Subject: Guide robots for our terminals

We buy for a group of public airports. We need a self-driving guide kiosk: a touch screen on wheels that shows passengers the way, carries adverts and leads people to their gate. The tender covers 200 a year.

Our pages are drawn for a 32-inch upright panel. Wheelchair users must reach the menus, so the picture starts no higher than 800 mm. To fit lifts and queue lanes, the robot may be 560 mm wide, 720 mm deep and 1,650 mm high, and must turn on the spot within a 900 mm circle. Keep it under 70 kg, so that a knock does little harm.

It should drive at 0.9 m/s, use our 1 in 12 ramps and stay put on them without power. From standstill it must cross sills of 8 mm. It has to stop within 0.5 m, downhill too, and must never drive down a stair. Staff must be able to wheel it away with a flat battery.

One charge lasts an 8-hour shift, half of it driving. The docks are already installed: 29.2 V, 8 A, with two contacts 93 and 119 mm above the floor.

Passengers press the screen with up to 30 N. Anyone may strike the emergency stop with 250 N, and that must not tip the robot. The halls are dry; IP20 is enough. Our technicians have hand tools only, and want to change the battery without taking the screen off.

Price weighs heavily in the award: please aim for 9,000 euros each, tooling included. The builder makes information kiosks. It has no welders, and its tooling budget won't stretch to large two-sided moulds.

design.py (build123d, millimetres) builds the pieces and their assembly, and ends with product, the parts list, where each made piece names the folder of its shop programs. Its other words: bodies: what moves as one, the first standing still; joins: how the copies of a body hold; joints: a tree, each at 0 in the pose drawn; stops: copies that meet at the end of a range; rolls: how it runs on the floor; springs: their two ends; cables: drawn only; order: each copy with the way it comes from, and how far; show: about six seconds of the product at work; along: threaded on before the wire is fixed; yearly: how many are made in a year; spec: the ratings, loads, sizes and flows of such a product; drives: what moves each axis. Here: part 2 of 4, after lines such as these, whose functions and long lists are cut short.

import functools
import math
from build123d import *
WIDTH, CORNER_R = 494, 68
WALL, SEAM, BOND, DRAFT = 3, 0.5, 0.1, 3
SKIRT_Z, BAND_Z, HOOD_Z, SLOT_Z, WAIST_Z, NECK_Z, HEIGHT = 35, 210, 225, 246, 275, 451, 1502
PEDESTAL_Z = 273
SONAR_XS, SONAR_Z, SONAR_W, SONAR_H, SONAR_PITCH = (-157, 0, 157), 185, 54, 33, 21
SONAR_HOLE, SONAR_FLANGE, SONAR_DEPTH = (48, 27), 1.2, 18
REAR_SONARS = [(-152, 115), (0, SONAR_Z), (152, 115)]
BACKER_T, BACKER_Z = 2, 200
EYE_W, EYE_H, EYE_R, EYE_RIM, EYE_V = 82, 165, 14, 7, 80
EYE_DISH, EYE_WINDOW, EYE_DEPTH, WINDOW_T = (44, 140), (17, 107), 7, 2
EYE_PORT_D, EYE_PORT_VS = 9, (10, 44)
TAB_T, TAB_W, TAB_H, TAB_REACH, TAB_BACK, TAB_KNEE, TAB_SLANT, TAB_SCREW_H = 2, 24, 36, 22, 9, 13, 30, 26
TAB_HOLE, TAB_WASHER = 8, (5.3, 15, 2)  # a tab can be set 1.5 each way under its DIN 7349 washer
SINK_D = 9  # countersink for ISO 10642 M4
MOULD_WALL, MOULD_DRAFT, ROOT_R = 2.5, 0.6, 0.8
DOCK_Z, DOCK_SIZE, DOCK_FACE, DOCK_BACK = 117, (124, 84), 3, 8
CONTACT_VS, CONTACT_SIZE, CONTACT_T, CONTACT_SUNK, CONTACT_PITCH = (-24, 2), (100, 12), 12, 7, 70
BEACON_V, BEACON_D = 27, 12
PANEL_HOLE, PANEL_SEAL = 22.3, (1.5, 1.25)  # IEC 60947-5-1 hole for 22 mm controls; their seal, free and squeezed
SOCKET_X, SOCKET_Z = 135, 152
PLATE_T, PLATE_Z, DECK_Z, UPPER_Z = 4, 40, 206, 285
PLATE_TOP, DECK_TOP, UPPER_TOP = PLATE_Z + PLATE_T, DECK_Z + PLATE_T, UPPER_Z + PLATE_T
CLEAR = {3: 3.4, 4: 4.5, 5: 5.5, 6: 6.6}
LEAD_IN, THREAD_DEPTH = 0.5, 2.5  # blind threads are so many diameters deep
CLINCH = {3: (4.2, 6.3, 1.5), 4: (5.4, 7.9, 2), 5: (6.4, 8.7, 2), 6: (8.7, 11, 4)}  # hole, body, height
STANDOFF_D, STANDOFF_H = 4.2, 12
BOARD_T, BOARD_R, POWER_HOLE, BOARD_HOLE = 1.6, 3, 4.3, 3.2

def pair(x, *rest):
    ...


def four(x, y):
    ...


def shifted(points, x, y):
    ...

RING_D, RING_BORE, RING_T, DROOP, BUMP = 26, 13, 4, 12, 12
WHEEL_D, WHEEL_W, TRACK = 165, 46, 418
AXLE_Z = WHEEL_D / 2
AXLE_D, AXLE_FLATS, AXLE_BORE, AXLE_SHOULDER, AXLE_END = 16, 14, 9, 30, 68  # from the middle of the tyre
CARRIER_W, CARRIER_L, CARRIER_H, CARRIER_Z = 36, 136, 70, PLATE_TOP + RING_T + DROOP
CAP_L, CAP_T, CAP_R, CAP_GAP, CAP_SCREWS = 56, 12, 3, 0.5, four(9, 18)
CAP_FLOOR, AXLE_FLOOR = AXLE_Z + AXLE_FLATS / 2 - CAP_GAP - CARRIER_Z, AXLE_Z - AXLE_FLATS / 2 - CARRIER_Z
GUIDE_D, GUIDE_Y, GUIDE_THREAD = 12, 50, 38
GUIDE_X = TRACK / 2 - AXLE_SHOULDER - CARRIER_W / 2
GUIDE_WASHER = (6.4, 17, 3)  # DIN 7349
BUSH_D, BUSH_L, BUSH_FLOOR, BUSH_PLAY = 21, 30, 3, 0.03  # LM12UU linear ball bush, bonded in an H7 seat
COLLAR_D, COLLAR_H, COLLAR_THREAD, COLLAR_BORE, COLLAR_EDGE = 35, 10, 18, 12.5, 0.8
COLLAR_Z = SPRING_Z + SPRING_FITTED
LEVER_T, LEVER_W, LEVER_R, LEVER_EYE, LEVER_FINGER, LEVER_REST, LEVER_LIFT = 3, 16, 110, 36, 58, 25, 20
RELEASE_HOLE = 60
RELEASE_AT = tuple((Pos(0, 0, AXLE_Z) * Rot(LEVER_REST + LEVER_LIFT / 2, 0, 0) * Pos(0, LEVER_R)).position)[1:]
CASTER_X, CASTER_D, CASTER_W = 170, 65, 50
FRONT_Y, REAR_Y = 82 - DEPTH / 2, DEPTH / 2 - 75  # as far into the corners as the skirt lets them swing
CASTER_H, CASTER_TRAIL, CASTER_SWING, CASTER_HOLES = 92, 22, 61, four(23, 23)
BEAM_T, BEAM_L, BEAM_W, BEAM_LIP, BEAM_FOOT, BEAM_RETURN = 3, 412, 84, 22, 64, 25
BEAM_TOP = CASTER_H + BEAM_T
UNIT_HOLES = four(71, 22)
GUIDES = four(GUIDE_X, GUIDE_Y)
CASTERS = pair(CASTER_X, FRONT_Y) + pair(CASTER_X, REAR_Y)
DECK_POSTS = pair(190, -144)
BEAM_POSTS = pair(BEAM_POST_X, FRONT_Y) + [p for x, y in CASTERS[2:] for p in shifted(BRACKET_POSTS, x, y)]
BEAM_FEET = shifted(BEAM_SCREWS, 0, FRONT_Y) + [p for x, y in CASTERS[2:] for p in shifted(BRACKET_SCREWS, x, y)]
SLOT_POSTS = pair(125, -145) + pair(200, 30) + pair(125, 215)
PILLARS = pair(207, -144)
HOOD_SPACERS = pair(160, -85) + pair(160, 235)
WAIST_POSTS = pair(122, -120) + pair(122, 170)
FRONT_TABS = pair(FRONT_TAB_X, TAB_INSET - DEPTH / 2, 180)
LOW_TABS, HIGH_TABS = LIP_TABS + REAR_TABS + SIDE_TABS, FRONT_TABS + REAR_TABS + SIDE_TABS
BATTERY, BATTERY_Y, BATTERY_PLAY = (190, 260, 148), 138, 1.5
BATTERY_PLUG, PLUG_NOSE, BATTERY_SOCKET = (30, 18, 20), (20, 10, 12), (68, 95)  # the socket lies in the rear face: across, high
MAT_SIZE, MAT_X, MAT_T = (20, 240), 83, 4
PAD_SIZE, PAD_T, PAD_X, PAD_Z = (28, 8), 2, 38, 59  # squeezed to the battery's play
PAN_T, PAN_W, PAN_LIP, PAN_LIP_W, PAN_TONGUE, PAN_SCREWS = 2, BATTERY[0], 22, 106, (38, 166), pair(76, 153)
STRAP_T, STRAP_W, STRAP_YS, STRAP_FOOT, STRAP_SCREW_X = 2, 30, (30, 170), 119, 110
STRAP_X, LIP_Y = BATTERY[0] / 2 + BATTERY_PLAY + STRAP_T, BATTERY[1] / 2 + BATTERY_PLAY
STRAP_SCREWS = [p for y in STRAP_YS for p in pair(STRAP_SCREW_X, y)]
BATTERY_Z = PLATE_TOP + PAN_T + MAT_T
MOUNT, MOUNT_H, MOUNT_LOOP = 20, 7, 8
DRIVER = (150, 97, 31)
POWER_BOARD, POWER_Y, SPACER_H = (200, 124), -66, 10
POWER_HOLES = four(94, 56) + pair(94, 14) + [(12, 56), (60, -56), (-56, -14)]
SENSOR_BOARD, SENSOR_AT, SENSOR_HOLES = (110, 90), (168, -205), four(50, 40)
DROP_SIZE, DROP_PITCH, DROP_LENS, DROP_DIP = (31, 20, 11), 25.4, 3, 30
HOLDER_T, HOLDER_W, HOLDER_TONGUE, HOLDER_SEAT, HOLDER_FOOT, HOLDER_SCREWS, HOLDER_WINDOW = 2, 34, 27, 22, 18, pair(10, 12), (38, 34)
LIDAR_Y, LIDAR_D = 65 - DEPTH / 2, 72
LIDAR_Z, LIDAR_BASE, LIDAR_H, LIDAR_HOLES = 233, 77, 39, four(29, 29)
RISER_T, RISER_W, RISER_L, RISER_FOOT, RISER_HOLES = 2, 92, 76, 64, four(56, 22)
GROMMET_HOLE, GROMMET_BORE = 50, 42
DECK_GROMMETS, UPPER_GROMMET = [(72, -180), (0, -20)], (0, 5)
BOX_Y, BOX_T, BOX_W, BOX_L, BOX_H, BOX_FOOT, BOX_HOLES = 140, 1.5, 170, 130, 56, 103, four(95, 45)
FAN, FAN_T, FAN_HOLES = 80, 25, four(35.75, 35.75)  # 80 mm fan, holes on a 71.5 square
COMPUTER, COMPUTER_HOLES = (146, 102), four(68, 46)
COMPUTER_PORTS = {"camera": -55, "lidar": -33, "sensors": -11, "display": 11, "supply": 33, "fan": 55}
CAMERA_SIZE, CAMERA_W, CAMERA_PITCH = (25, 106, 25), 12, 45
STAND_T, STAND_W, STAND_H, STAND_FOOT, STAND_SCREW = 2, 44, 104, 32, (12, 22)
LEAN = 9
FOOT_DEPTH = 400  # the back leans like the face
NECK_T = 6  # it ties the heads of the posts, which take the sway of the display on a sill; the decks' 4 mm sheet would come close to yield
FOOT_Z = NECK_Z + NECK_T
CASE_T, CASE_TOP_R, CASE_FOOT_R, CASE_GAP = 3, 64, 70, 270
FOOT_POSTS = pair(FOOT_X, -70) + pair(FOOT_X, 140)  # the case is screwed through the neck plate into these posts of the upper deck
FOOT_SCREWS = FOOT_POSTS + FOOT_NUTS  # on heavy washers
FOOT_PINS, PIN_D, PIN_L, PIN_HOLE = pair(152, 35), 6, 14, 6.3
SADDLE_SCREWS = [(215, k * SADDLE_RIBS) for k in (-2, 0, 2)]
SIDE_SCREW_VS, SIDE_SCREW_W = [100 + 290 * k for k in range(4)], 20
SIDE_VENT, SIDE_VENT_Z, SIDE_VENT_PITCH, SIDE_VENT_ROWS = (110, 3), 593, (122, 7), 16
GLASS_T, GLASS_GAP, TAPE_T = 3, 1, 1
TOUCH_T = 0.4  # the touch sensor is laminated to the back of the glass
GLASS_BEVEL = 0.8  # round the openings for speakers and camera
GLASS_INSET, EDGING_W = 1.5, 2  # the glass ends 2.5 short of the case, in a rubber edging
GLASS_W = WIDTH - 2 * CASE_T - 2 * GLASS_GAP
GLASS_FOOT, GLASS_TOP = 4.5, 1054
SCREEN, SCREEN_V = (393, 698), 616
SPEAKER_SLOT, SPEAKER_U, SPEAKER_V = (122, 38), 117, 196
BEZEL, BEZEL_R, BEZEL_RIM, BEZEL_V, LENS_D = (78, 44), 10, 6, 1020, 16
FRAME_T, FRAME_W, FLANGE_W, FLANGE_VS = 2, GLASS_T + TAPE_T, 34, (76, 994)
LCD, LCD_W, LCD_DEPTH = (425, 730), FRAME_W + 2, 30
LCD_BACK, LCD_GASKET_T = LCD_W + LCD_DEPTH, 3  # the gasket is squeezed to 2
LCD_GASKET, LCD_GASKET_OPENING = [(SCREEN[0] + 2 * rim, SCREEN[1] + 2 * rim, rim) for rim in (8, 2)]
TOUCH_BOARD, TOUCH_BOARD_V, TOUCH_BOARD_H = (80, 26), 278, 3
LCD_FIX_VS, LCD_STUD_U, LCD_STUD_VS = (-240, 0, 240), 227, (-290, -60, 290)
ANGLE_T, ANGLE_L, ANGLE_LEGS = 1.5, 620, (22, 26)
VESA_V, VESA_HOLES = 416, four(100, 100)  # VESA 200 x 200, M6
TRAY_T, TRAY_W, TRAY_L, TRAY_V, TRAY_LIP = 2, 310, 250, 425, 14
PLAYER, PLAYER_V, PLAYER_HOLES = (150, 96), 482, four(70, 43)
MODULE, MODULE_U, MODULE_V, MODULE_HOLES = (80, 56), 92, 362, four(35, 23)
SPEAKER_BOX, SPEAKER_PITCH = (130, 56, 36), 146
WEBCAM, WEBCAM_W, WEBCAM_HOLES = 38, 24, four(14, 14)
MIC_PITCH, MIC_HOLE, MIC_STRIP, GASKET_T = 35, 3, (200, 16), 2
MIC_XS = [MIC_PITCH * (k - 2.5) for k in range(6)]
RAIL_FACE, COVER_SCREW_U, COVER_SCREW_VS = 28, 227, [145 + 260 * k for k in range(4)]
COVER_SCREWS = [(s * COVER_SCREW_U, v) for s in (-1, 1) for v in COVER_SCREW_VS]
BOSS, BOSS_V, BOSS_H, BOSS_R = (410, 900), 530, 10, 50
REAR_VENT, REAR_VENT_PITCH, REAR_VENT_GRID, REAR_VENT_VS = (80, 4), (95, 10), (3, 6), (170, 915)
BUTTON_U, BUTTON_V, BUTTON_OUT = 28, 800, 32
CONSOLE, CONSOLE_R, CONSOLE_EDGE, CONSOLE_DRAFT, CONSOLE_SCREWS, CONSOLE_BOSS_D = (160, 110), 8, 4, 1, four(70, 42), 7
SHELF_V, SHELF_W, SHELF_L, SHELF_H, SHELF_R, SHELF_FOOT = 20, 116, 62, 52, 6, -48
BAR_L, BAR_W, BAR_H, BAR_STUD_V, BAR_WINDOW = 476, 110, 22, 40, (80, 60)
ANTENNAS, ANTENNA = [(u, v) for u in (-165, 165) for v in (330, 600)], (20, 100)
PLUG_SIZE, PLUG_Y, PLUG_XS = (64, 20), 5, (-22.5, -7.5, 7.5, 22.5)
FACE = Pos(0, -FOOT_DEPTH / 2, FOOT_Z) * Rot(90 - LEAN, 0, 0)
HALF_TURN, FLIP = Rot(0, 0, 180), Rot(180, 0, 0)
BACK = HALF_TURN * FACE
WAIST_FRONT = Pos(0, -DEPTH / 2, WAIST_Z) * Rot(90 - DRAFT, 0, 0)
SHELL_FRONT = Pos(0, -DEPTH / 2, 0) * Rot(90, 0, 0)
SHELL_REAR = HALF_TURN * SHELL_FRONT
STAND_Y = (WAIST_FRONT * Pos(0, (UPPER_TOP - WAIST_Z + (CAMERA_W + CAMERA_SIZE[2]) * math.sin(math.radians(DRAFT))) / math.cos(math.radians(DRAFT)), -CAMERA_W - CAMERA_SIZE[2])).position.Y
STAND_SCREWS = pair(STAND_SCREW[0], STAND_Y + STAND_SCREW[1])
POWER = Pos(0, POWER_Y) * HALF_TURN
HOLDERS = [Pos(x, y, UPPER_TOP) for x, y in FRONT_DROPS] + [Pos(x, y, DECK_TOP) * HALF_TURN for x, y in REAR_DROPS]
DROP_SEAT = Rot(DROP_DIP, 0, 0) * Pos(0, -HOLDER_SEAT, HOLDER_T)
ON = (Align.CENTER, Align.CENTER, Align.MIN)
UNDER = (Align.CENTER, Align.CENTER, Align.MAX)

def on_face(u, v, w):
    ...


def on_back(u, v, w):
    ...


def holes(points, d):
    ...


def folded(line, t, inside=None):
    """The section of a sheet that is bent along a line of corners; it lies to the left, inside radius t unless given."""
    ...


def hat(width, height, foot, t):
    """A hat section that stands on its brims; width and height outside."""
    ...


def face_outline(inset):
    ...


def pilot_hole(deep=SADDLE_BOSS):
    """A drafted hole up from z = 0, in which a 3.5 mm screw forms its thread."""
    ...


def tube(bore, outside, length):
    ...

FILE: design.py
def make_battery_mat():
    with BuildPart() as mat:
        with BuildSketch():
            RectangleRounded(*MAT_SIZE, 3)
        extrude(amount=MAT_T)
    return mat.part


def make_battery_pad():
    with BuildPart() as pad:
        with BuildSketch():
            RectangleRounded(*PAD_SIZE, 2)
        extrude(amount=PAD_T)
    return pad.part


def make_battery_pan():
    """The battery slides out rearward on it, over the bottom plate; two thumb screws hold its tongues."""
    y, (wide, reach) = LIP_Y + PAN_T, PAN_TONGUE
    with BuildPart() as pan:
        extrude(Plane.YZ * folded([(-y, PAN_LIP), (-y, 0), (y, 0), (y, PAN_LIP)], PAN_T), amount=PAN_LIP_W / 2, both=True)
        with BuildSketch():
            RectangleRounded(PAN_W, 2 * (LIP_Y - PAN_T), 8)
            with Locations(*pair((PAN_W - wide) / 2, reach / 2)):
                RectangleRounded(wide, reach, 8)
            add(holes(PAN_SCREWS, CLEAR[5]), mode=Mode.SUBTRACT)
        extrude(amount=PAN_T)
    return pan.part


def make_lidar_riser():
    """Its brims lie under the deck, so that it drops out with the lidar."""
    height = LIDAR_Z - DECK_Z + RISER_T
    with BuildPart() as riser:
        extrude(Plane.XZ * hat(RISER_W, height, RISER_FOOT, RISER_T), amount=RISER_L / 2, both=True)
        extrude(holes(RISER_HOLES, CLEAR[4]) + holes(LIDAR_HOLES, CLEAR[3]), amount=height, mode=Mode.SUBTRACT)
    return riser.part


def make_control_box():
    with BuildPart() as box:
        extrude(Plane.XZ * hat(BOX_W, BOX_H, BOX_FOOT, BOX_T), amount=BOX_L / 2, both=True)
        with BuildSketch():
            Circle(FAN / 2 - 2)
            add(holes(FAN_HOLES, CLINCH[4][0]))
            add(holes(BOX_HOLES, CLEAR[4]))
        extrude(amount=BOX_H, mode=Mode.SUBTRACT)
        with BuildSketch(Plane.YZ):
            with Locations((0, BOX_H / 2)):
                with GridLocations(14, 0, 8, 1):
                    SlotOverall(28, 6, rotation=90)
        extrude(amount=BOX_W, both=True, mode=Mode.SUBTRACT)
    return box.part


def make_camera_stand():
    top = (STAND_H * math.tan(math.radians(DRAFT)), STAND_H)
    back = Pos(0, -STAND_Y, -UPPER_TOP) * WAIST_FRONT * Pos(0, EYE_V, -CAMERA_W - CAMERA_SIZE[2])
    with BuildPart() as stand:
        extrude(Plane.YZ * folded([top, (0, 0), (STAND_FOOT, 0)], STAND_T), amount=STAND_W / 2, both=True)
        extrude(holes(pair(*STAND_SCREW), CLEAR[4]), amount=STAND_T, mode=Mode.SUBTRACT)
        with BuildSketch(Plane(back)):
            add(holes([(0, -CAMERA_PITCH / 2), (0, CAMERA_PITCH / 2)], CLEAR[3]))
            RectangleRounded(20, 26, 4)
        extrude(amount=-STAND_T, mode=Mode.SUBTRACT)
    return stand.part


def board(size, mounts, hole):
    with BuildPart() as part:
        with BuildSketch():
            RectangleRounded(*size, BOARD_R)
            add(holes(mounts, hole), mode=Mode.SUBTRACT)
        extrude(amount=BOARD_T)
    return part.part


def make_power_board():
    return board(POWER_BOARD, POWER_HOLES, POWER_HOLE)


def make_sensor_board():
    return board(SENSOR_BOARD, SENSOR_HOLES, BOARD_HOLE)


# ================================================================ display
TRAY_STANDOFFS = shifted(PLAYER_HOLES, 0, PLAYER_V - TRAY_V) + [p for u in (-MODULE_U, MODULE_U) for p in shifted(MODULE_HOLES, u, MODULE_V - TRAY_V)]


def make_board_tray():
    x = TRAY_W / 2
    with BuildPart() as tray:
        extrude(Plane.XZ * folded([(-x, TRAY_LIP), (-x, 0), (x, 0), (x, TRAY_LIP)], TRAY_T), amount=TRAY_L / 2, both=True)
        extrude(holes(shifted(VESA_HOLES, 0, VESA_V - TRAY_V), CLEAR[6]) + holes(TRAY_STANDOFFS, STANDOFF_D), amount=TRAY_T, mode=Mode.SUBTRACT)
    return tray.part


def make_display_case():
    with BuildPart() as wedge:
        with BuildSketch(Plane.XZ) as outline:
            with Locations((0, FOOT_Z)):
                Rectangle(WIDTH, HEIGHT - FOOT_Z, align=(Align.CENTER, Align.MIN))
            fillet(outline.vertices().group_by(Axis.Y)[-1], CASE_TOP_R)
            fillet(outline.vertices().group_by(Axis.Y)[0], CASE_FOOT_R)
        extrude(amount=FOOT_DEPTH, both=True)
        for side in (FACE, BACK):
            split(bisect_by=Plane(side), keep=Keep.BOTTOM)
    skin = wedge.faces().filter_by(lambda f: abs(f.normal_at().Y) < 0.5)
    with BuildPart() as case:
        thicken(skin, amount=-CASE_T)
        with Locations((0, 0, FOOT_Z)):
            Box(CASE_GAP, 2 * FOOT_DEPTH, 4 * CASE_T, mode=Mode.SUBTRACT)
        extrude(Plane.XY.offset(FOOT_Z) * (holes(FOOT_SCREWS, CLEAR[6]) + holes(FOOT_PINS, PIN_HOLE)), amount=CASE_T, mode=Mode.SUBTRACT)
        extrude(Plane.XY.offset(HEIGHT) * holes([(x, 0) for x in MIC_XS], MIC_HOLE), amount=-CASE_T, mode=Mode.SUBTRACT)
        with BuildSketch(Plane.YZ):
            screws = [on_face(0, v, SIDE_SCREW_W).position for v in SIDE_SCREW_VS]
            add(holes([(s * p.Y, p.Z) for p in screws for s in (-1, 1)], CLEAR[5]))
            with Locations((0, SIDE_VENT_Z)):
                with GridLocations(*SIDE_VENT_PITCH, 2, SIDE_VENT_ROWS):
                    SlotOverall(*SIDE_VENT)
        extrude(amount=WIDTH, both=True, mode=Mode.SUBTRACT)
    return case.part


CASE_INSIDE = WIDTH / 2 - CASE_T
FLANGE_MID, FLANGE_L = sum(FLANGE_VS) / 2, FLANGE_VS[1] - FLANGE_VS[0]
LCD_STUDS = [(s * LCD_STUD_U, SCREEN_V + s * v) for s in (-1, 1) for v in LCD_STUD_VS]
SPEAKER_STUDS = [p for u in (-SPEAKER_U, SPEAKER_U) for p in shifted(pair(SPEAKER_PITCH / 2, 0), u, SPEAKER_V)]


def make_front_frame():
    x, depth = CASE_INSIDE, FLANGE_W - FRAME_W
    with BuildPart() as frame:
        extrude(Plane.XZ.offset(-FLANGE_MID) * folded([(x, -depth), (x, 0), (-x, 0), (-x, -depth)], FRAME_T), amount=FLANGE_L / 2, both=True)
        extrude(face_outline(GLASS_W / 2 - x + 2 * FRAME_T), amount=-FRAME_T)
        with BuildSketch():
            with Locations((0, SCREEN_V)):
                RectangleRounded(LCD[0] + 3, LCD[1] + 3, 2)
            with Locations(*pair(SPEAKER_U, SPEAKER_V)):
                SlotOverall(SPEAKER_SLOT[0] - 10, SPEAKER_SLOT[1] - 10)
            with Locations((0, BEZEL_V)):
                RectangleRounded(WEBCAM, WEBCAM - 2, 3)
            add(holes(LCD_STUDS + SPEAKER_STUDS, 4))
        extrude(amount=-FRAME_T, mode=Mode.SUBTRACT)
        extrude(Plane.YZ * holes([(v, FRAME_W - SIDE_SCREW_W) for v in SIDE_SCREW_VS], CLINCH[5][0]), amount=WIDTH, both=True, mode=Mode.SUBTRACT)
    return frame.part


def make_rear_rail():
    with BuildPart() as rail:
        extrude(Plane.XZ * folded([(0, FRAME_W - FLANGE_W), (0, 0), (-RAIL_FACE, 0)], FRAME_T), amount=FLANGE_L / 2, both=True)
        extrude(holes([(COVER_SCREW_U - CASE_INSIDE, v - FLANGE_MID) for v in COVER_SCREW_VS], CLINCH[4][0]), amount=-FRAME_T, mode=Mode.SUBTRACT)
        extrude(Plane.YZ * holes([(v - FLANGE_MID, FRAME_W - SIDE_SCREW_W) for v in SIDE_SCREW_VS], CLINCH[5][0]), amount=-FRAME_T, mode=Mode.SUBTRACT)
        studs = [(COVER_SCREW_U - CASE_INSIDE, end * (BUTTON_V + v - FLANGE_MID)) for end in (-1, 1) for v in (-BAR_STUD_V, BAR_STUD_V)]
        extrude(holes(studs, 4), amount=-FRAME_T, mode=Mode.SUBTRACT)  # at both ends, so that it serves either side
    return rail.part


BAR_STUDS = four(COVER_SCREW_U, BAR_STUD_V)


def make_button_bar():
    """A channel across the rear rails, which takes the blow on the stop button."""
    v = BAR_W / 2
    with BuildPart() as bar:
        extrude(Plane.YZ * folded([(v, -BAR_H), (v, 0), (-v, 0), (-v, -BAR_H)], FRAME_T), amount=BAR_L / 2, both=True)
        with BuildSketch():
            RectangleRounded(*BAR_WINDOW, 10)
            add(holes(BAR_STUDS + CONSOLE_SCREWS, CLEAR[4]))
        extrude(amount=-FRAME_T, mode=Mode.SUBTRACT)
    return bar.part


CONSOLE_BASE = FRAME_T + WALL + BOSS_H  # flush with the rear cover's raised panel
SHELF = Pos(0, SHELF_V, CONSOLE_BASE) * Rot(LEAN - 90, 0, 0)  # level, in the frame of the button bar
BUTTONS = pair(BUTTON_U, -BUTTON_OUT)


def console_body(inset):
    """A low plinth, and the shelf that stands out of it."""
    root, tip, chin = [tuple((SHELF * Pos(0, -out, -low)).position)[1:] for out, low in ((-2 * CONSOLE_BASE, 0), (SHELF_L, 0), (SHELF_L, SHELF_H))]
    with BuildPart() as shelf:
        with BuildSketch(Plane.YZ) as side:
            Polygon((SHELF_FOOT, root[1]), root, tip, chin, align=None)
            fillet(side.vertices().filter_by(lambda v: v.Y > 0), SHELF_R)
            if inset:
                offset(amount=-inset, kind=Kind.INTERSECTION)
        extrude(amount=SHELF_W, both=True)
        with BuildSketch():
            Rectangle(SHELF_W - 2 * inset, 2 * CONSOLE[1])
        extrude(amount=2 * SHELF_L, taper=CONSOLE_DRAFT, mode=Mode.INTERSECT)
        fillet(shelf.edges().filter_by(lambda e: abs(e.center().X) > SHELF_W / 4 and e.center().Z > 1), CONSOLE_EDGE - inset)
    with BuildPart() as body:
        with BuildSketch():
            RectangleRounded(CONSOLE[0] - 2 * inset, CONSOLE[1] - 2 * inset, CONSOLE_R - inset)
        extrude(amount=CONSOLE_BASE - inset, taper=CONSOLE_DRAFT)
        fillet(body.faces().sort_by(Axis.Z)[-1].edges(), CONSOLE_EDGE - inset)
        add(shelf.part)
        fillet(body.faces().filter_by(Plane.XY).sort_by(Axis.Z)[1].inner_wires()[0].edges(), 1.5 + inset)
    return body.part


def console_moulding():
    high, r = CONSOLE_BASE - WALL, CONSOLE_BOSS_D / 2
    with BuildPart() as boss:
        with BuildSketch(Plane.XZ) as half:
            root = r + high * math.tan(math.radians(MOULD_DRAFT))
            Polygon((0, 0), (r, 0), (root, high), (r + 1.5, high), (r + 1.5, high + 1), (0, high + 1), align=None)
            fillet(half.vertices().sort_by_distance((root, high))[0], ROOT_R)
        revolve(axis=Axis.Z)
    with BuildPart() as console:
        add(console_body(0))
        add(console_body(WALL), mode=Mode.SUBTRACT)
        with Locations(*CONSOLE_SCREWS):
            add(boss.part)
            add(pilot_hole(high), mode=Mode.SUBTRACT)
    return console.part


def make_button_console():
    """A shelf for the stop and release buttons; it stands on the button bar, through the rear cover."""
    with BuildPart() as console:
        add(console_moulding())
        extrude(SHELF * holes(BUTTONS, PANEL_HOLE), amount=-2 * WALL, mode=Mode.SUBTRACT)
    return console.part


def make_panel_bracket():
    foot, leg = ANGLE_LEGS
    with BuildPart() as bracket:
        extrude(Plane.XZ * folded([(foot, 0), (0, 0), (0, -leg)], ANGLE_T), amount=ANGLE_L / 2, both=True)
        extrude(holes([(LCD_STUD_U - LCD[0] / 2, v) for v in LCD_STUD_VS], CLEAR[4]), amount=-ANGLE_T, mode=Mode.SUBTRACT)
        extrude(Plane.YZ * holes([(v, FRAME_W + FRAME_T - SIDE_SCREW_W) for v in LCD_FIX_VS], CLEAR[4]), amount=ANGLE_T, mode=Mode.SUBTRACT)
    return bracket.part


def glass_outline(inset):
    """The face, open round the speaker grilles and the camera bezel."""
    with BuildSketch() as sketch:
        add(face_outline(inset))
        with Locations(*pair(SPEAKER_U, SPEAKER_V)):
            SlotOverall(SPEAKER_SLOT[0] + 2, SPEAKER_SLOT[1] + 2, mode=Mode.SUBTRACT)
        with Locations((0, BEZEL_V)):
            RectangleRounded(BEZEL[0] + 2, BEZEL[1] + 2, BEZEL_R + 1, mode=Mode.SUBTRACT)
    return sketch.sketch


def make_glass_tape():
    """It lies under the whole border of the glass."""
    with BuildPart() as tape:
        with BuildSketch():
            add(glass_outline(GLASS_INSET))
            with Locations((0, SCREEN_V)):
                RectangleRounded(SCREEN[0] + 2, SCREEN[1] + 2, 2, mode=Mode.SUBTRACT)
        extrude(amount=TAPE_T)
    return tape.part


def make_panel_gasket():
    """It shuts the air gap between the panel's border and the glass against dust."""
    with BuildPart() as gasket:
        with BuildSketch():
            RectangleRounded(*LCD_GASKET)
            RectangleRounded(*LCD_GASKET_OPENING, mode=Mode.SUBTRACT)
        extrude(amount=LCD_GASKET_T)
    return gasket.part


def make_front_glass():
    with BuildPart() as glass:
        extrude(glass_outline(GLASS_INSET), amount=-GLASS_T)
        chamfer(glass.faces().sort_by(Axis.Z)[-1].inner_wires().edges(), GLASS_BEVEL)
    return glass.part


def make_glass_edging():
    """Rubber between the glass and the metal all round; its foot fills the gap between the feet of the case."""
    with BuildPart() as edging:
        with BuildSketch():
            add(face_outline(GLASS_INSET - EDGING_W))
            with Locations((0, GLASS_FOOT)):
                RectangleRounded(CASE_GAP - 2 * GLASS_GAP, 2 * (GLASS_FOOT - GLASS_GAP), 2)
            add(face_outline(GLASS_INSET), mode=Mode.SUBTRACT)
        extrude(amount=-GLASS_T)
    return edging.part


def make_speaker_grille():
    with BuildPart() as grille:
        with BuildSketch():
            SlotOverall(*SPEAKER_SLOT)
        extrude(amount=FRAME_W)
        with BuildSketch(Plane.XY.offset(FRAME_W)):
            SlotOverall(SPEAKER_SLOT[0] - 4, SPEAKER_SLOT[1] - 4)
        extrude(amount=-1, mode=Mode.SUBTRACT)
        with BuildSketch():
            with GridLocations(5, 5, 19, 5):
                Circle(1)
        extrude(amount=FRAME_W, mode=Mode.SUBTRACT)
    return grille.part


def make_camera_bezel():
    posts = WEBCAM_W - FRAME_W
    with BuildPart() as bezel:
        with BuildSketch():
            RectangleRounded(*BEZEL, BEZEL_R)
        extrude(amount=FRAME_W + 1.5)
        fillet(bezel.faces().sort_by(Axis.Z)[-1].edges(), 1.2)
        with BuildSketch(Plane.XY.offset(2)):
            RectangleRounded(BEZEL[0] - 2 * BEZEL_RIM, BEZEL[1] - 2 * BEZEL_RIM, BEZEL_R - BEZEL_RIM)
        extrude(amount=FRAME_W, mode=Mode.SUBTRACT)
        Hole(LENS_D / 2 + 0.5)
        extrude(holes(WEBCAM_HOLES, 6), amount=-posts)
        extrude(Plane.XY.offset(-posts) * holes(WEBCAM_HOLES, 1.7), amount=8, mode=Mode.SUBTRACT)
    return bezel.part


def make_camera_window():
    with BuildPart() as window:
        with BuildSketch():
            RectangleRounded(BEZEL[0] - 2 * BEZEL_RIM - 0.6, BEZEL[1] - 2 * BEZEL_RIM - 0.6, BEZEL_R - BEZEL_RIM)
            Circle(LENS_D / 2 + 0.5, mode=Mode.SUBTRACT)
        extrude(amount=WINDOW_T)
    return window.part


def make_microphone_gasket():
    with BuildPart() as gasket:
        with BuildSketch():
            RectangleRounded(*MIC_STRIP, 3)
            add(holes([(x, 0) for x in MIC_XS], 6), mode=Mode.SUBTRACT)
        extrude(amount=GASKET_T)
    return gasket.part


def rear_skin(inset):
    """The rear cover's sheet with its raised panel, as a solid under the outside less inset."""
    run, top = 2 * BOSS_H, WALL - inset
    spread = -inset * math.tan(math.atan2(BOSS_H, run) / 2)
    with BuildPart() as body:
        with Locations((0, BOSS_V, top)):
            Box(WIDTH + 60, GLASS_TOP + 60, 20, align=UNDER)
        for height, grow in ((0, spread), (BOSS_H, spread - run)):
            with BuildSketch(Plane.XY.offset(top + height)):
                with Locations((0, BOSS_V)):
                    RectangleRounded(BOSS[0] + 2 * grow, BOSS[1] + 2 * grow, BOSS_R + grow)
        loft(ruled=True)
        fillet(body.faces().sort_by(Axis.Z)[-1].edges(), 12 - inset)
        fillet(body.faces().filter_by(Plane.XY).sort_by(Axis.Z)[1].inner_wires()[0].edges(), 6 + inset)
    return body.part


def rear_cover_openings():
    with BuildSketch() as sketch:
        with Locations((0, BUTTON_V)):
            RectangleRounded(CONSOLE[0] + 3, CONSOLE[1] + 3, CONSOLE_R + 1.5)
        with Locations(*[(0, v) for v in REAR_VENT_VS]):
            with GridLocations(*REAR_VENT_PITCH, *REAR_VENT_GRID):
                SlotOverall(*REAR_VENT)
    return sketch.sketch


def make_rear_cover():
    with BuildPart() as cover:
        add(rear_skin(0))
        add(rear_skin(WALL), mode=Mode.SUBTRACT)
        with BuildSketch():
            add(face_outline(0))
            add(holes(COVER_SCREWS, CLEAR[4]), mode=Mode.SUBTRACT)
            add(rear_cover_openings(), mode=Mode.SUBTRACT)
        extrude(amount=2 * BOSS_H, both=True, mode=Mode.INTERSECT)
    return cover.part


# ================================================================ bought units
def turned(*profile, axis=Axis.Z):
    """A solid of revolution from (radius, place along the axis) corners."""
    with BuildPart() as part:
        with BuildSketch(Plane.XZ):
            Polygon(*[p if axis == Axis.Z else p[::-1] for p in profile], align=None)
        revolve(axis=axis)
    return part.part


# 6.5-inch hub servo, axis along x, axle toward -x: 27 slots, 30 magnets
RIM_R, YOKE_R, MAGNET_R, STATOR_R, STACK = 66, 60, 57, 56.4, 26


def make_hub_tyre():
    with BuildPart() as tyre:
        Cylinder(WHEEL_D / 2, WHEEL_W, rotation=(0, 90, 0))
        fillet(tyre.edges().filter_by(GeomType.CIRCLE), 5)
        Cylinder(RIM_R, WHEEL_W, rotation=(0, 90, 0), mode=Mode.SUBTRACT)
        for x in (-12, -5, 3, 10):
            add(turned((WHEEL_D / 2 - 1.5, x), (WHEEL_D, x), (WHEEL_D, x + 2), (WHEEL_D / 2 - 1.5, x + 2), axis=Axis.X), mode=Mode.SUBTRACT)
    return tyre.part


def make_hub_rotor():
    with BuildPart() as rotor:
        add(turned((0, 22), (RIM_R, 22), (RIM_R, -19), (YOKE_R, -19), (YOKE_R, 19), (21, 19), (21, 8), (17.5, 8), (17.5, 18), (14, 18), (14, 19), (0, 19), axis=Axis.X))
        with BuildSketch(Plane.YZ):
            with PolarLocations((YOKE_R + MAGNET_R) / 2 + 0.5, 30):
                Rectangle(YOKE_R - MAGNET_R + 1, 10)
        extrude(amount=STACK / 2, both=True)
    return rotor.part

def make_hub_cover():
    with BuildPart() as cover:
        add(turned((12, -23), (RIM_R, -23), (RIM_R, -19), (21, -19), (21, -12), (17.5, -12), (17.5, -22), (12, -22), axis=Axis.X))
        with BuildSketch(Plane.YZ.offset(-WHEEL_W / 2)):
            with PolarLocations(YOKE_R + 2, 6):
                Circle(3.5)
        extrude(amount=0.5, mode=Mode.SUBTRACT)
    return cover.part


def coil_slots():
    with BuildSketch(Plane.YZ) as sketch:
        with PolarLocations(46, 27):
            Trapezoid(7.5, 16, 83, rotation=90)
    return sketch.sketch


def make_hub_stator():
    with BuildPart() as stator:
        add(turned((4.5, -AXLE_END), (AXLE_D / 2, -AXLE_END), (AXLE_D / 2, -AXLE_SHOULDER), (11, -AXLE_SHOULDER), (11, -22), (8.5, -22), (8.5, -12), (10, -12), (10, -2),
                   (33, -2), (33, -STACK / 2), (STATOR_R, -STACK / 2), (STATOR_R, STACK / 2), (33, STACK / 2), (33, 2), (10, 2), (10, 8), (8.5, 8), (8.5, 18),
                   (0, 18), (0, AXLE_BORE - AXLE_END), (4.5, AXLE_BORE - AXLE_END), axis=Axis.X))
        extrude(coil_slots(), amount=STACK / 2, both=True, mode=Mode.SUBTRACT)
        with Locations(*[(-AXLE_SHOULDER, 0, s * (AXLE_FLATS / 2 + 2)) for s in (-1, 1)]):
            Box(AXLE_END, AXLE_D, 4, align=(Align.MAX, Align.CENTER, Align.CENTER), mode=Mode.SUBTRACT)
    return stator.part


def make_hub_winding():
    with BuildPart() as winding:
        extrude(coil_slots(), amount=STACK / 2, both=True)
        for x in (-STACK / 2 - 4, STACK / 2):
            add(turned((37.5, x), (54.5, x), (54.5, x + 4), (37.5, x + 4), axis=Axis.X))
    return winding.part


def make_hub_encoder():
    with BuildPart() as encoder:
        add(turned((10, -8), (30, -8), (30, -8 + BOARD_T), (10, -8 + BOARD_T), axis=Axis.X))
        with Locations(*[Rot(a, 0, 0) * Pos(-9, 0, 25) for a in (-20, 0, 20, 180)]):
            Box(2, 5, 4)
    return encoder.part


def make_hub_brake_magnet():  # its springs, armature and middle plate are not drawn
    return turned((10.5, 2), (32.5, 2), (32.5, 14), (22, 14), (22, 7.5), (10.5, 7.5), axis=Axis.X)


def make_hub_brake_disc():  # two linings on one hub, drawn released
    return turned((21, 14.3), (32, 14.3), (32, 16), (23, 16), (23, 17.3), (32, 17.3), (32, 19), (21, 19), axis=Axis.X)


def make_hub_release_lever():  # its cam, detent, switch and the pull rod in the axle are not drawn
    with BuildPart() as lever:
        with BuildSketch(Plane.YZ):
            Circle(LEVER_EYE / 2)
            Rectangle(LEVER_R, LEVER_W, align=(Align.MIN, Align.CENTER))
            Circle(11.05, mode=Mode.SUBTRACT)
        extrude(amount=LEVER_T)
        with BuildSketch(Plane.YZ):
            with Locations((LEVER_R, 0)):
                Circle(LEVER_W / 2)
        extrude(amount=LEVER_T)
        extrude(Plane.YZ * holes([(LEVER_R, 0)], LEVER_W / 2), amount=LEVER_FINGER)
        fillet(lever.faces().sort_by(Axis.X)[-1].edges(), 2)
    return lever.part


def make_hub_bearing():  # 6003-2RS
    return turned((8.53, 0), (11.4, 0), (11.4, 0.6), (15, 0.6), (15, 0), (17.5, 0), (17.5, 10), (15, 10), (15, 9.4), (11.4, 9.4), (11.4, 10), (8.53, 10), axis=Axis.X)


def make_caster_plate():
    with BuildPart() as plate:
        with BuildSketch():
            RectangleRounded(62, 62, 7)
            add(holes(CASTER_HOLES, CLEAR[6]), mode=Mode.SUBTRACT)
        extrude(amount=-3)
        add(turned((0, -3), (0, -24), (5, -24), (5, -11), (19, -11), (21, -9), (21, -3)))
    return plate.part


def make_caster_fork():
    top, axle = CASTER_H - 11, CASTER_D / 2
    with BuildPart() as fork:
        add(turned((0, top - 14), (21, top - 14), (21, top - 2), (19, top), (5.05, top), (5.05, top - 13.2), (0, top - 13.2)))
        with BuildSketch(Plane.YZ):
            Polygon((-18, top - 14), (CASTER_TRAIL - 12, axle - 8), (CASTER_TRAIL + 12, axle - 8), (CASTER_TRAIL + 14, axle + 16), (18, top - 14), align=None)
            with Locations((CASTER_TRAIL, axle)):
                Circle(16)
                Circle(4.05, mode=Mode.SUBTRACT)
        extrude(amount=3.5, both=True)
    return fork.part


def make_caster_wheels():
    with BuildPart() as wheels:
        with BuildSketch(Plane.XZ) as section:
            with Locations(*pair(CASTER_W / 4 + 2, 0)):
                Rectangle(CASTER_W / 2 - 4, CASTER_D / 2, align=(Align.CENTER, Align.MIN))
            fillet(section.vertices().group_by(Axis.Y)[-1], 8)
            Rectangle(CASTER_W, 4, align=(Align.CENTER, Align.MIN))
            with Locations(*pair(CASTER_W / 2, 15)):
                Rectangle(6, 12, mode=Mode.SUBTRACT)
        revolve(axis=Axis.X)
    return wheels.part


SOCKET = Pos(BATTERY_SOCKET[0], BATTERY[1] / 2, BATTERY_SOCKET[1]) * Rot(-90, 0, 0)


def make_battery():
    with BuildPart() as battery:
        Box(*BATTERY, align=ON)
        fillet(battery.edges().filter_by(Axis.Y).group_by(Axis.Z)[-1], 8)
        with Locations(SOCKET):
            Box(*PLUG_NOSE, align=UNDER, mode=Mode.SUBTRACT)
        with BuildSketch(Plane.YZ):  # finger pull
            with Locations((BATTERY[1] / 2, BATTERY_SOCKET[1])):
                Polygon((0, -15), (0, 10), (-5, 10), (-5, 22), (-25, 22), (-25, -15), align=None)
        extrude(amount=45, both=True, mode=Mode.SUBTRACT)
    return battery.part


def make_battery_plug():
    wide, deep, high = BATTERY_PLUG
    with BuildPart() as plug:
        Box(PLUG_NOSE[0], PLUG_NOSE[1] + 0.1, PLUG_NOSE[2], align=UNDER)  # a friction fit in its socket
        chamfer(plug.faces().sort_by(Axis.Z)[0].edges(), LEAD_IN)
        Box(wide, high, deep, align=ON)
    return plug.part


DRIVER_PLUGS = {"left": (-48, 25), "supply": (0, 25), "right": (48, 25), "bus": (-35, -10)}


def make_motor_driver():
    with BuildPart() as driver:
        with BuildSketch():
            RectangleRounded(*DRIVER[:2], 3)
            add(holes(UNIT_HOLES, CLEAR[4]), mode=Mode.SUBTRACT)
        extrude(amount=4)
        Box(DRIVER[0] - 18, DRIVER[1], DRIVER[2], align=ON)
        with Locations((0, -34, DRIVER[2])):
            with GridLocations(8, 0, 15, 1):
                Box(4, 29, 8, align=UNDER, mode=Mode.SUBTRACT)
        with Locations(*[(x, y, DRIVER[2]) for x, y in DRIVER_PLUGS.values()]):
            Box(28, 12, 9, align=ON)
    return driver.part


LUG_T, LUG_ARM, LUG_H = 0.8, 8, 10


def make_cable_lug():
    with BuildPart() as lug:
        with BuildSketch():
            Circle(4)
            Rectangle(LUG_ARM, 4, align=(Align.MIN, Align.CENTER))
            Circle(2.15, mode=Mode.SUBTRACT)
        extrude(amount=LUG_T)
        with Locations((LUG_ARM, 0)):
            Cylinder(2.2, LUG_H, align=ON)
    return lug.part


def make_tie_mount():  # its tie is drawn as an open loop
    with BuildPart() as mount:
        with BuildSketch():
            RectangleRounded(MOUNT, MOUNT, 2)
        extrude(amount=2.5)
        with BuildSketch(Plane.XZ):
            with Locations((0, MOUNT_H)):
                Circle(MOUNT_LOOP / 2 + 1.2)
                Circle(MOUNT_LOOP / 2, mode=Mode.SUBTRACT)
        extrude(amount=2, both=True)
    return mount.part


def make_drop_sensor():  # it is screwed on by its side and looks along -y
    long, deep, thick = DROP_SIZE
    with BuildPart() as sensor:
        with BuildSketch():
            with Locations((0, deep / 2 - DROP_LENS)):
                RectangleRounded(long, deep, 1.5)
            add(holes(pair(DROP_PITCH / 2, 0), CLEAR[3]), mode=Mode.SUBTRACT)
        extrude(amount=thick)
        extrude(Plane.XZ.offset(DROP_LENS) * holes([(0, thick / 2)], 6), amount=-1, mode=Mode.SUBTRACT)
    return sensor.part


def make_lidar():
    with BuildPart() as lidar:
        with BuildSketch():
            RectangleRounded(LIDAR_BASE, LIDAR_BASE, 10)
        extrude(amount=9)
        Cylinder(LIDAR_D / 2, LIDAR_H, align=ON)
        fillet(lidar.faces().sort_by(Axis.Z)[-1].edges(), 2)
        extrude(holes(LIDAR_HOLES, 3), amount=7, mode=Mode.SUBTRACT)
    return lidar.part


def make_sonar():
    """It snaps in from outside, and its flange takes a knock to the shell."""
    wide, high = [size - 0.4 for size in SONAR_HOLE]
    with BuildPart() as sonar:
        with BuildSketch():
            SlotOverall(SONAR_W, SONAR_H)
        extrude(amount=SONAR_FLANGE)
        chamfer(sonar.faces().sort_by(Axis.Z)[-1].edges(), LEAD_IN)
        with BuildSketch():
            SlotOverall(wide, high)
        extrude(amount=-SONAR_DEPTH)
        with Locations(*[(0, y, -WALL - 0.1) for y in (-high / 2, high / 2)]):
            Cone(0.1, 0.7, 5, align=UNDER)
        with Locations(*pair(SONAR_PITCH / 2, 0, SONAR_FLANGE - 4)):
            add(make_sonar_sleeve(), mode=Mode.SUBTRACT)
    return sonar.part


def make_sonar_sleeve():
    return tube(9, 17, 4)


def make_depth_camera():
    width, length, depth = CAMERA_SIZE
    with BuildPart() as camera:
        with BuildSketch():
            SlotOverall(length, width, rotation=90)
        extrude(amount=-depth)
        extrude(holes([(0, v) for v in (-44, -17, *EYE_PORT_VS)], 10), amount=-1.5, mode=Mode.SUBTRACT)
        extrude(Plane.XY.offset(-depth) * holes([(0, -CAMERA_PITCH / 2), (0, CAMERA_PITCH / 2)], 3), amount=6, mode=Mode.SUBTRACT)
        with Locations((0, 0, -depth)):
            Box(9, 14, 6, align=UNDER)
    return camera.part


def module(size, mounts, sink, ports):
    """A bought board with a finned sink in the middle and sockets at its edges."""
    with BuildPart() as part:
        add(board(size, mounts, BOARD_HOLE))
        with Locations((0, 0, BOARD_T)):
            Box(*sink, align=ON)
            with Locations((0, 0, 4)):
                with GridLocations(5, 0, int(sink[0] / 5) - 1, 1):
                    Box(3, sink[1], sink[2], align=ON, mode=Mode.SUBTRACT)
            with Locations(*[(x, side * (size[1] / 2 - 7)) for x, side in ports]):
                Box(12, 14, 12, align=ON)
    return part.part


PORT_H = BOARD_T + 6
PLAYER_PORTS = {"modem": (-52, -1), "touch": (-31, -1), "supply": (-10, -1), "network": (10, -1), "audio": (52, -1), "microphones": (-25, 1), "panel": (0, 1), "camera": (25, 1)}
MODEM_PORTS, AMPLIFIER_PORTS = [(20, 1), (-21, -1), (-7, -1), (7, -1), (21, -1)], [(-20, 1), (-10, -1), (20, -1), (-25, -1)]


def make_navigation_computer():
    return module(COMPUTER, COMPUTER_HOLES, (90, 60, 26), [(x, -1) for x in COMPUTER_PORTS.values()])


def make_display_computer():
    return module(PLAYER, PLAYER_HOLES, (60, 45, 16), PLAYER_PORTS.values())


def make_modem():
    return module(MODULE, MODULE_HOLES, (50, 24, 10), MODEM_PORTS)


def make_amplifier():
    return module(MODULE, MODULE_HOLES, (35, 22, 16), AMPLIFIER_PORTS)


def make_fan():
    with BuildPart() as fan:
        with BuildSketch():
            RectangleRounded(FAN, FAN, 4)
            Circle(FAN / 2 - 2, mode=Mode.SUBTRACT)
            add(holes(FAN_HOLES, CLEAR[4]), mode=Mode.SUBTRACT)
        extrude(amount=FAN_T)
        Cylinder(16, FAN_T - 2, align=ON)
        with PolarLocations(0, 2, angular_range=180):
            Box(FAN - 2, 4, 3, align=ON)
        with Locations(*[Rot(0, 0, k * 360 / 7) * Pos(25, 0, 14) * Rot(50, 0, 0) for k in range(7)]):
            Box(22, 18, 1.2)
    return fan.part


def make_lcd():
    with BuildPart() as lcd:
        Box(*LCD, LCD_DEPTH, align=UNDER)
        extrude(Plane.XY.offset(-LCD_DEPTH) * holes(shifted(VESA_HOLES, 0, VESA_V - SCREEN_V), 6), amount=12, mode=Mode.SUBTRACT)
        with Locations(*[Pos(s * LCD[0] / 2, v, LCD_W - SIDE_SCREW_W) * Rot(0, s * 90, 0) for s in (-1, 1) for v in LCD_FIX_VS]):
            Cylinder(2, 9, align=UNDER, mode=Mode.SUBTRACT)
        with Locations((0, 0, -LCD_DEPTH)):
            Box(60, 40, 10, align=UNDER)
    return lcd.part


def make_touch_controller():
    with BuildPart() as controller:
        with BuildSketch():
            RectangleRounded(*TOUCH_BOARD, 1.5)
        extrude(amount=TOUCH_BOARD_H)
        with Locations((PLAYER_PORTS["touch"][0], TOUCH_BOARD[1] / 2 - 4)):
            Box(12, 8, PORT_H + 3, align=ON)
    return controller.part


def make_touch_screen():
    with BuildPart() as screen:
        with BuildSketch():
            RectangleRounded(*SCREEN, 1)
        extrude(amount=-TOUCH_T)
    return screen.part


def make_speaker():
    with BuildPart() as speaker:
        with BuildSketch():
            RectangleRounded(*SPEAKER_BOX[:2], 8)
        extrude(amount=-SPEAKER_BOX[2])
        with BuildSketch():
            SlotOverall(SPEAKER_PITCH + 14, 14)
            add(holes(pair(SPEAKER_PITCH / 2, 0), CLEAR[4]), mode=Mode.SUBTRACT)
        extrude(amount=-2)
        with Locations(*pair(28, 0)):
            Cone(8, 22, 8, align=UNDER, mode=Mode.SUBTRACT)
    return speaker.part


def make_top_camera():
    with BuildPart() as camera:
        with BuildSketch():
            Rectangle(WEBCAM, WEBCAM)
            add(holes(WEBCAM_HOLES, 2.4), mode=Mode.SUBTRACT)
        extrude(amount=-BOARD_T)
        add(turned((0, 0), (LENS_D / 2, 0), (LENS_D / 2, WEBCAM_W), (LENS_D / 2 - 1.5, WEBCAM_W), (3.5, WEBCAM_W - 2), (2, WEBCAM_W - 1), (0, WEBCAM_W - 0.7)))
        with Locations((0, 0, -BOARD_T)):
            Box(12, 6, 5, align=UNDER)
    return camera.part


def make_microphone_array():
    with BuildPart() as array:
        Box(*MIC_STRIP, BOARD_T, align=UNDER)
        with Locations(*[(x, 0) for x in MIC_XS]):
            Box(3, 3, 1, align=ON)
        with Locations((MIC_PITCH, 0, -BOARD_T)):
            Box(12, 6, 5, align=UNDER)
    return array.part


def make_antenna():
    with BuildPart() as antenna:
        Box(*ANTENNA, 1, align=UNDER)
    return antenna.part


def make_harness_plug():
    with BuildPart() as plug:
        Box(*PLUG_SIZE, 36)
        Box(PLUG_SIZE[0] + 6, PLUG_SIZE[1] + 6, 2, align=ON)
        with Locations(*[Pos(x, 0, -NECK_T - 0.1) for x in (-PLUG_SIZE[0] / 2, PLUG_SIZE[0] / 2)]):
            Cone(0.1, 0.7, 5, align=UNDER)
    return plug.part


def make_grommet():
    r, lip = GROMMET_HOLE / 2, GROMMET_HOLE / 2 + 2
    return turned((GROMMET_BORE / 2, -2), (r, -2), (r + 0.8, 0), (r, 0), (r, PLATE_T), (lip, PLATE_T), (lip, PLATE_T + 2), (GROMMET_BORE / 2, PLATE_T + 2))


def make_release_cap():
    r = RELEASE_HOLE / 2
    return turned((0, 0), (r - 2, 0), (r - 2, -WALL - 2), (r, -WALL - 2), (r + 0.8, -WALL), (r, -WALL), (r, 0), (r + 3, 0), (r + 2, 1.2), (0, 1.2))


CONTROL_D, CONTROL_THREAD, CONTROL_L = 22, 14, 36


def control(*head):
    """A 22 mm panel control: threaded barrel and terminals behind the panel, its head in front."""
    return turned((0, -CONTROL_L), (9, -CONTROL_L), (9, -CONTROL_THREAD), (CONTROL_D / 2, -CONTROL_THREAD), (CONTROL_D / 2, 0), *head)


def make_stop_button():
    return control((15, 0), (15, 8), (9, 8), (9, 15), (20, 17), (20, 24), (16, 28), (0, 30))


def make_push_button():
    return control((13, 0), (13, 1.5), (11.5, 3), (9, 3), (9, 2), (8.5, 2), (8.5, 4), (0, 4))


def make_charge_socket():
    return control((13.5, 0), (13.5, 2), (10, 2), (10, 8), (8, 8), (8, -6), (0, -6))


def make_dock_sensor():
    r = BEACON_D / 2
    return turned((0, -18), (r, -18), (r, 0), (r + 2, 0), (r + 2, 1.5), (4, 3), (0, 3.5))


def make_foot_pin():
    """Pressed in from below up to its head; the knurl is 0.1 tight in the reamed neck plate."""
    knurl = PIN_D / 2 + 0.05
    return turned((0, -1), (4, -1), (4, 0), (knurl, 0), (knurl, NECK_T - 0.5), (PIN_D / 2, NECK_T), (PIN_D / 2, PIN_L - 5), (1.5, PIN_L), (0, PIN_L))


def make_pan_screw():  # DIN 464 M5 x 6
    return turned((0, -6), (2, -6), (2.5, -5.5), (2.5, 0), (5, 0), (5, 7.5), (10, 7.5), (10, 11.5), (0, 11.5))


# ================================================================ standard parts
HEADS = {"ISO7380": {3: (5.7, 1.65), 4: (7.6, 2.2), 5: (9.5, 2.75), 6: (10.5, 3.3)}, "ISO4762": {3: (5.5, 3), 4: (7, 4), 5: (8.5, 5), 6: (10, 6)},
         "ISO7045": {2.2: (4.2, 1.8), 3: (5.6, 2.4), 3.5: (6.6, 2.9), 5: (9.5, 3.7)}}
KEY = {3: 2, 4: 2.5, 5: 3, 6: 4}


@functools.cache
def screw(standard, d, length):
    across, high = HEADS[standard][d]
    r, tip = across / 2, 0.1 * d
    crown = {"ISO7380": [(r, 0.15 * high), (0.9 * r, 0.4 * high), (0.4 * r, high)], "ISO4762": [(r, 0.9 * high), (0.9 * r, high)], "ISO7045": [(r, 0.45 * high), (0.6 * r, high)]}[standard]
    with BuildPart() as part:
        add(turned((0, -length), (d / 2 - tip, -length), (d / 2, tip - length), (d / 2, 0), (r, 0), *crown, (0, high)))
        with BuildSketch(Plane.XY.offset(high)):
            if standard == "ISO7045":
                Rectangle(d, d / 5)
                Rectangle(d / 5, d)
            else:
                RegularPolygon((KEY[d] + (d > 4 and standard == "ISO4762")) / 2, 6, major_radius=False)
        extrude(amount=-0.55 * high, mode=Mode.SUBTRACT)
    return part.part


def flush_screw(d, length):
    tip = 0.1 * d
    with BuildPart() as part:
        add(turned((0, -length), (d / 2 - tip, -length), (d / 2, tip - length), (d / 2, (d - SINK_D) / 2), (SINK_D / 2, 0), (0, 0)))
        with BuildSketch():
            RegularPolygon(KEY[d] / 2, 6, major_radius=False)
        extrude(amount=-1.5, mode=Mode.SUBTRACT)
    return part.part


def nut(d, flats, height, collar=0):
    with BuildPart() as part:
        with BuildSketch():
            RegularPolygon(flats / 2, 6, major_radius=False)
        extrude(amount=height)
        if collar:
            Cylinder(0.47 * flats, height + collar, align=ON)
        Hole(d / 2)
    return part.part


def clinch_nut(d):
    hole, across, high = CLINCH[d]
    return turned((d / 2, -0.9), (hole / 2, -0.9), (hole / 2, 0), (across / 2, 0), (across / 2, high), (d / 2, high))


def stud(d, length):
    return turned((0, 0), (d / 2, 0), (d / 2, length - 0.5), (d / 2 - 0.5, length), (0, length))


def make_board_spacer():
    with BuildPart() as spacer:
        add(nut(4, 7, SPACER_H))
        Cylinder(2, 2, align=ON)
        Cylinder(2, PLATE_T, align=UNDER)
    return spacer.part


# ================================================================ where the copies sit
def up(points, z):
    return [Pos(p[0], p[1], z) for p in points]


def down(points, z):
    return [Pos(p[0], p[1], z) * FLIP for p in points]


def within(frames, places):
    return [frame * place for frame in frames for place in places]


SIDES = [HALF_TURN, Location()]
BEAM, PAN = Pos(0, FRONT_Y), Pos(0, BATTERY_Y)
HUBS = within(SIDES, [Pos(TRACK / 2, 0, AXLE_Z)])
CARRIERS = within(SIDES, [Pos(GUIDE_X, 0, CARRIER_Z)])
ON_GUIDES = [(0, -GUIDE_Y), (0, GUIDE_Y)]
LOW = [Pos(x, y, PLATE_TOP) * Rot(0, 0, a) for x, y, a in LOW_TABS]
HIGH = [Pos(x, y, DECK_Z) * Rot(0, 0, a) * Rot(0, 180, 0) for x, y, a in HIGH_TABS]
TAB_FOOT, TAB_LEG = [Pos(0, 0, -PLATE_T) * FLIP], Pos(0, TAB_REACH, TAB_SCREW_H) * Rot(-90, 0, 0)
SENSORS = Pos(*SENSOR_AT, DECK_TOP) * Rot(0, 180, 0)
DROPS = within(HOLDERS, [DROP_SEAT])
CHASSIS_TABS = LOW[3:] + HIGH[2:]
TAB_SEATS = within(LOW[:3] + CHASSIS_TABS, TAB_FOOT) + up(FRONT_TABS, SLOT_Z)
TAB_SCREWS = within(TAB_SEATS, [Pos(0, 0, TAB_WASHER[2])])
DOCK = SHELL_REAR * Pos(0, DOCK_Z)
LUGS = within([DOCK], down([(0, v) for v in CONTACT_VS], DOCK_FACE - CONTACT_SUNK))
SONARS = [SHELL_FRONT * Pos(x, SONAR_Z) for x in SONAR_XS] + within([SHELL_REAR], up(REAR_SONARS, 0))
EYE = WAIST_FRONT * Pos(0, EYE_V)
LIDAR, BOX = Pos(0, LIDAR_Y), Pos(0, BOX_Y, UPPER_TOP)
SADDLE_HOLES = within(SIDES, up(SADDLE_SCREWS, 0))
TRAY = on_face(0, TRAY_V, LCD_BACK) * Rot(0, 180, 0)
BOARDS_W = LCD_BACK + STANDOFF_H
SIDE_HOLES = [side * Pos(s * CASE_INSIDE, v, -SIDE_SCREW_W) * Rot(0, s * 90, 0) for side in (FACE, BACK) for s in (-1, 1) for v in SIDE_SCREW_VS]
COVER_HOLES = [on_back(u, v, FRAME_W) for u, v in COVER_SCREWS]
BOSS_W = FRAME_W - WALL - BOSS_H
FRAME_BACK = FRAME_W + FRAME_T
BAR = on_back(0, BUTTON_V, FRAME_BACK)
CONTROL_HOLES = within([SHELL_REAR], up(pair(SOCKET_X, SOCKET_Z), 0)) + within([BAR * SHELF], up(BUTTONS, 0))
CONTROLS = within(CONTROL_HOLES, [Pos(0, 0, PANEL_SEAL[1])])

AT = {
    # running gear
    "Bottom plate": [Pos(0, 0, PLATE_Z)],
    "Caster beam": [BEAM * Pos(0, 0, PLATE_TOP)],
    "Caster bracket": up(CASTERS[2:], PLATE_TOP),
    "Beam nut": up(BEAM_FEET, PLATE_TOP + BEAM_T),
    "Beam screw": down(BEAM_FEET, PLATE_Z),
    "Caster plate": up(CASTERS, CASTER_H),
    "Caster fork": up(CASTERS, 0),
    "Caster wheels": up(shifted(CASTERS, 0, CASTER_TRAIL), CASTER_D / 2),
    "Caster screw": within(up(CASTERS, 0), up(CASTER_HOLES, BEAM_TOP)),
    "Caster nut": within(up(CASTERS, 0), down(CASTER_HOLES, CASTER_H - 3)),
    "Guide": up(GUIDES, PLATE_TOP),
    "Guide washer": down(GUIDES, PLATE_Z) + up(GUIDES, DECK_TOP),
    "Guide screw": down(GUIDES, PLATE_Z - GUIDE_WASHER[2]) + up(GUIDES, DECK_TOP + GUIDE_WASHER[2]),
    "Stop ring": within(CARRIERS, up(ON_GUIDES, -DROOP - RING_T)) + within(CARRIERS, up(ON_GUIDES, CARRIER_H)),
    "Wheel carrier": CARRIERS,
    "Guide bush": within(CARRIERS, up(ON_GUIDES, BUSH_FLOOR) + up(ON_GUIDES, CARRIER_H - BUSH_L - LEAD_IN)),
    "Axle cap": within(CARRIERS, [Pos(0, 0, CAP_FLOOR + CAP_GAP)]),
    "Cap screw": within(CARRIERS, up(CAP_SCREWS, CAP_FLOOR + CAP_GAP + CAP_T)),
    "Spring": within(CARRIERS, up(ON_GUIDES, CARRIER_H)),
    "Preload collar": within(CARRIERS, up(ON_GUIDES, COLLAR_Z - CARRIER_Z)),
    "Collar nut": up(GUIDES, COLLAR_Z + COLLAR_H),
    "Hub stator": HUBS, "Hub winding": HUBS, "Hub encoder": HUBS, "Hub rotor": HUBS, "Hub cover": HUBS, "Hub tyre": HUBS,
    "Hub brake magnet": HUBS, "Hub brake disc": HUBS,
    "Hub release lever": within(HUBS, [Pos(1 - AXLE_SHOULDER, 0, 0) * Rot(LEVER_REST, 0, 0)]),
    "Hub bearing": within(HUBS, [Pos(-22, 0, 0), Pos(8, 0, 0)]),
    # decks and posts
    "Deck post": up(DECK_POSTS, PLATE_TOP) + up(WAIST_POSTS + FOOT_POSTS, UPPER_TOP),
    "Beam post": up(BEAM_POSTS, BEAM_TOP),
    "Slot post": up(SLOT_POSTS, DECK_TOP),
    "Slot pillar": up(PILLARS, DECK_TOP),
    "Post foot screw": down(BEAM_POSTS, CASTER_H) + down(DECK_POSTS, PLATE_Z) + down(SLOT_POSTS, DECK_Z) + down(WAIST_POSTS + FOOT_POSTS, UPPER_Z),
    "Post top screw": up(BEAM_POSTS + DECK_POSTS, DECK_TOP) + up(SLOT_POSTS, UPPER_TOP) + up(WAIST_POSTS, FOOT_Z),
    "Pillar screw": down(PILLARS + HOOD_SPACERS, DECK_Z) + up(HOOD_SPACERS, PEDESTAL_Z) + up(PILLARS, UPPER_TOP),
    "Lidar deck": [Pos(0, 0, DECK_Z)],
    "Upper deck": [Pos(0, 0, UPPER_Z)],
    "Grommet": up(DECK_GROMMETS, DECK_Z) + up([UPPER_GROMMET], UPPER_Z),
    "Deck nut": within([LIDAR], up(RISER_HOLES, DECK_TOP)) + down(shifted(BOX_HOLES, 0, BOX_Y) + STAND_SCREWS, UPPER_Z),
    "Deck screw": within([LIDAR], down(RISER_HOLES, DECK_Z - RISER_T)) + within([BOX], up(BOX_HOLES, BOX_T)) + up(STAND_SCREWS, UPPER_TOP + STAND_T),
    # electrics of the base
    "Battery pan": [PAN * Pos(0, 0, PLATE_TOP)],
    "Pan screw": within([PAN], up(PAN_SCREWS, PLATE_TOP + PAN_T)),
    "Battery mat": within([PAN], up(pair(MAT_X, 0), PLATE_TOP + PAN_T)),
    "Battery pad": within(within([PAN], SIDES), [Pos(x, LIP_Y, PAD_Z) * Rot(90, 0, 0) for x in (-PAD_X, PAD_X)]),
    "Battery": [PAN * Pos(0, 0, BATTERY_Z)],
    "Battery plug": [PAN * Pos(0, 0, BATTERY_Z) * SOCKET],
    "Battery strap": up([(0, y) for y in STRAP_YS], PLATE_TOP),
    "Strap screw": up(STRAP_SCREWS, PLATE_TOP + STRAP_T),
    "Unit nut": within([BEAM], down(UNIT_HOLES, CASTER_H)),
    "Motor driver": [BEAM * Pos(0, 0, BEAM_TOP)],
    "Driver screw": within([BEAM], up(UNIT_HOLES, BEAM_TOP + 4)),
    "Board spacer": within([POWER], up(POWER_HOLES, PLATE_TOP)),
    "Power board": [POWER * Pos(0, 0, PLATE_TOP + SPACER_H)],
    "Power board screw": within([POWER], up(POWER_HOLES, PLATE_TOP + SPACER_H + BOARD_T)),
    "Sensor holder": HOLDERS,
    "Holder nut": within(HOLDERS, down(HOLDER_SCREWS, -PLATE_T)),
    "Holder screw": within(HOLDERS, up(HOLDER_SCREWS, HOLDER_T)),
    "Drop sensor": DROPS,
    "Drop sensor screw": within(DROPS, up(pair(DROP_PITCH / 2, 0), DROP_SIZE[2])),
    "Sensor board": [SENSORS * Pos(0, 0, STANDOFF_H)],
    "Standoff": within([SENSORS], up(SENSOR_HOLES, 0)) + up(shifted(COMPUTER_HOLES, 0, BOX_Y), UPPER_Z) + within([TRAY], up(TRAY_STANDOFFS, 0)),
    "Lidar riser": [LIDAR * Pos(0, 0, DECK_Z - RISER_T)],
    "Lidar": [LIDAR * Pos(0, 0, LIDAR_Z)],
    "Lidar screw": within([LIDAR], down(LIDAR_HOLES, LIDAR_Z - RISER_T)),
    # covers of the base
    "Front shell": [Location()], "Rear shell": [Location()], "Side panel": SIDES, "Base top": [Location()],
    "Release cap": within(SIDES, [Pos(WIDTH / 2, *RELEASE_AT) * Rot(0, 90, 0)]),
    "Light band": [Pos(0, 0, BAND_Z + BOND)],
    "Band backer": [Pos(0, 0, BACKER_Z)],
    "LED strip": [Pos(0, 0, BAND_Z + 2)],
    "Shell tab": LOW + HIGH,
    "Tab nut": within(LOW + HIGH, [Pos(0, 0, TAB_T)]),
    "Tab washer": TAB_SEATS,
    "Lip screw": TAB_SCREWS[:3], "Shell screw": TAB_SCREWS[3:-2], "Sleeve screw": TAB_SCREWS[-2:],
    "Flush nut": within(CHASSIS_TABS, [TAB_LEG * Pos(0, 0, -TAB_T) * FLIP]),
    "Flush screw": within(CHASSIS_TABS, [TAB_LEG * Pos(0, 0, WALL)]),
    "Cover sleeve": up(FRONT_TABS, DECK_TOP),
    "Cover spacer": up(HOOD_SPACERS, DECK_TOP),
    "Sonar": SONARS,
    "Sonar sleeve": within(SONARS, up(pair(SONAR_PITCH / 2, 0), SONAR_FLANGE - 4)),
    "Dock block": [DOCK],
    "Dock contact": within([DOCK], up([(0, v) for v in CONTACT_VS], DOCK_FACE - CONTACT_SUNK)),
    "Contact screw": within([DOCK], down([p for v in CONTACT_VS for p in pair(CONTACT_PITCH / 2, v)], -DOCK_BACK)),
    "Cable lug": LUGS,
    "Lug screw": within(LUGS, [Pos(0, 0, LUG_T)]),
    "Dock sensor": [DOCK * Pos(0, BEACON_V, DOCK_FACE)],
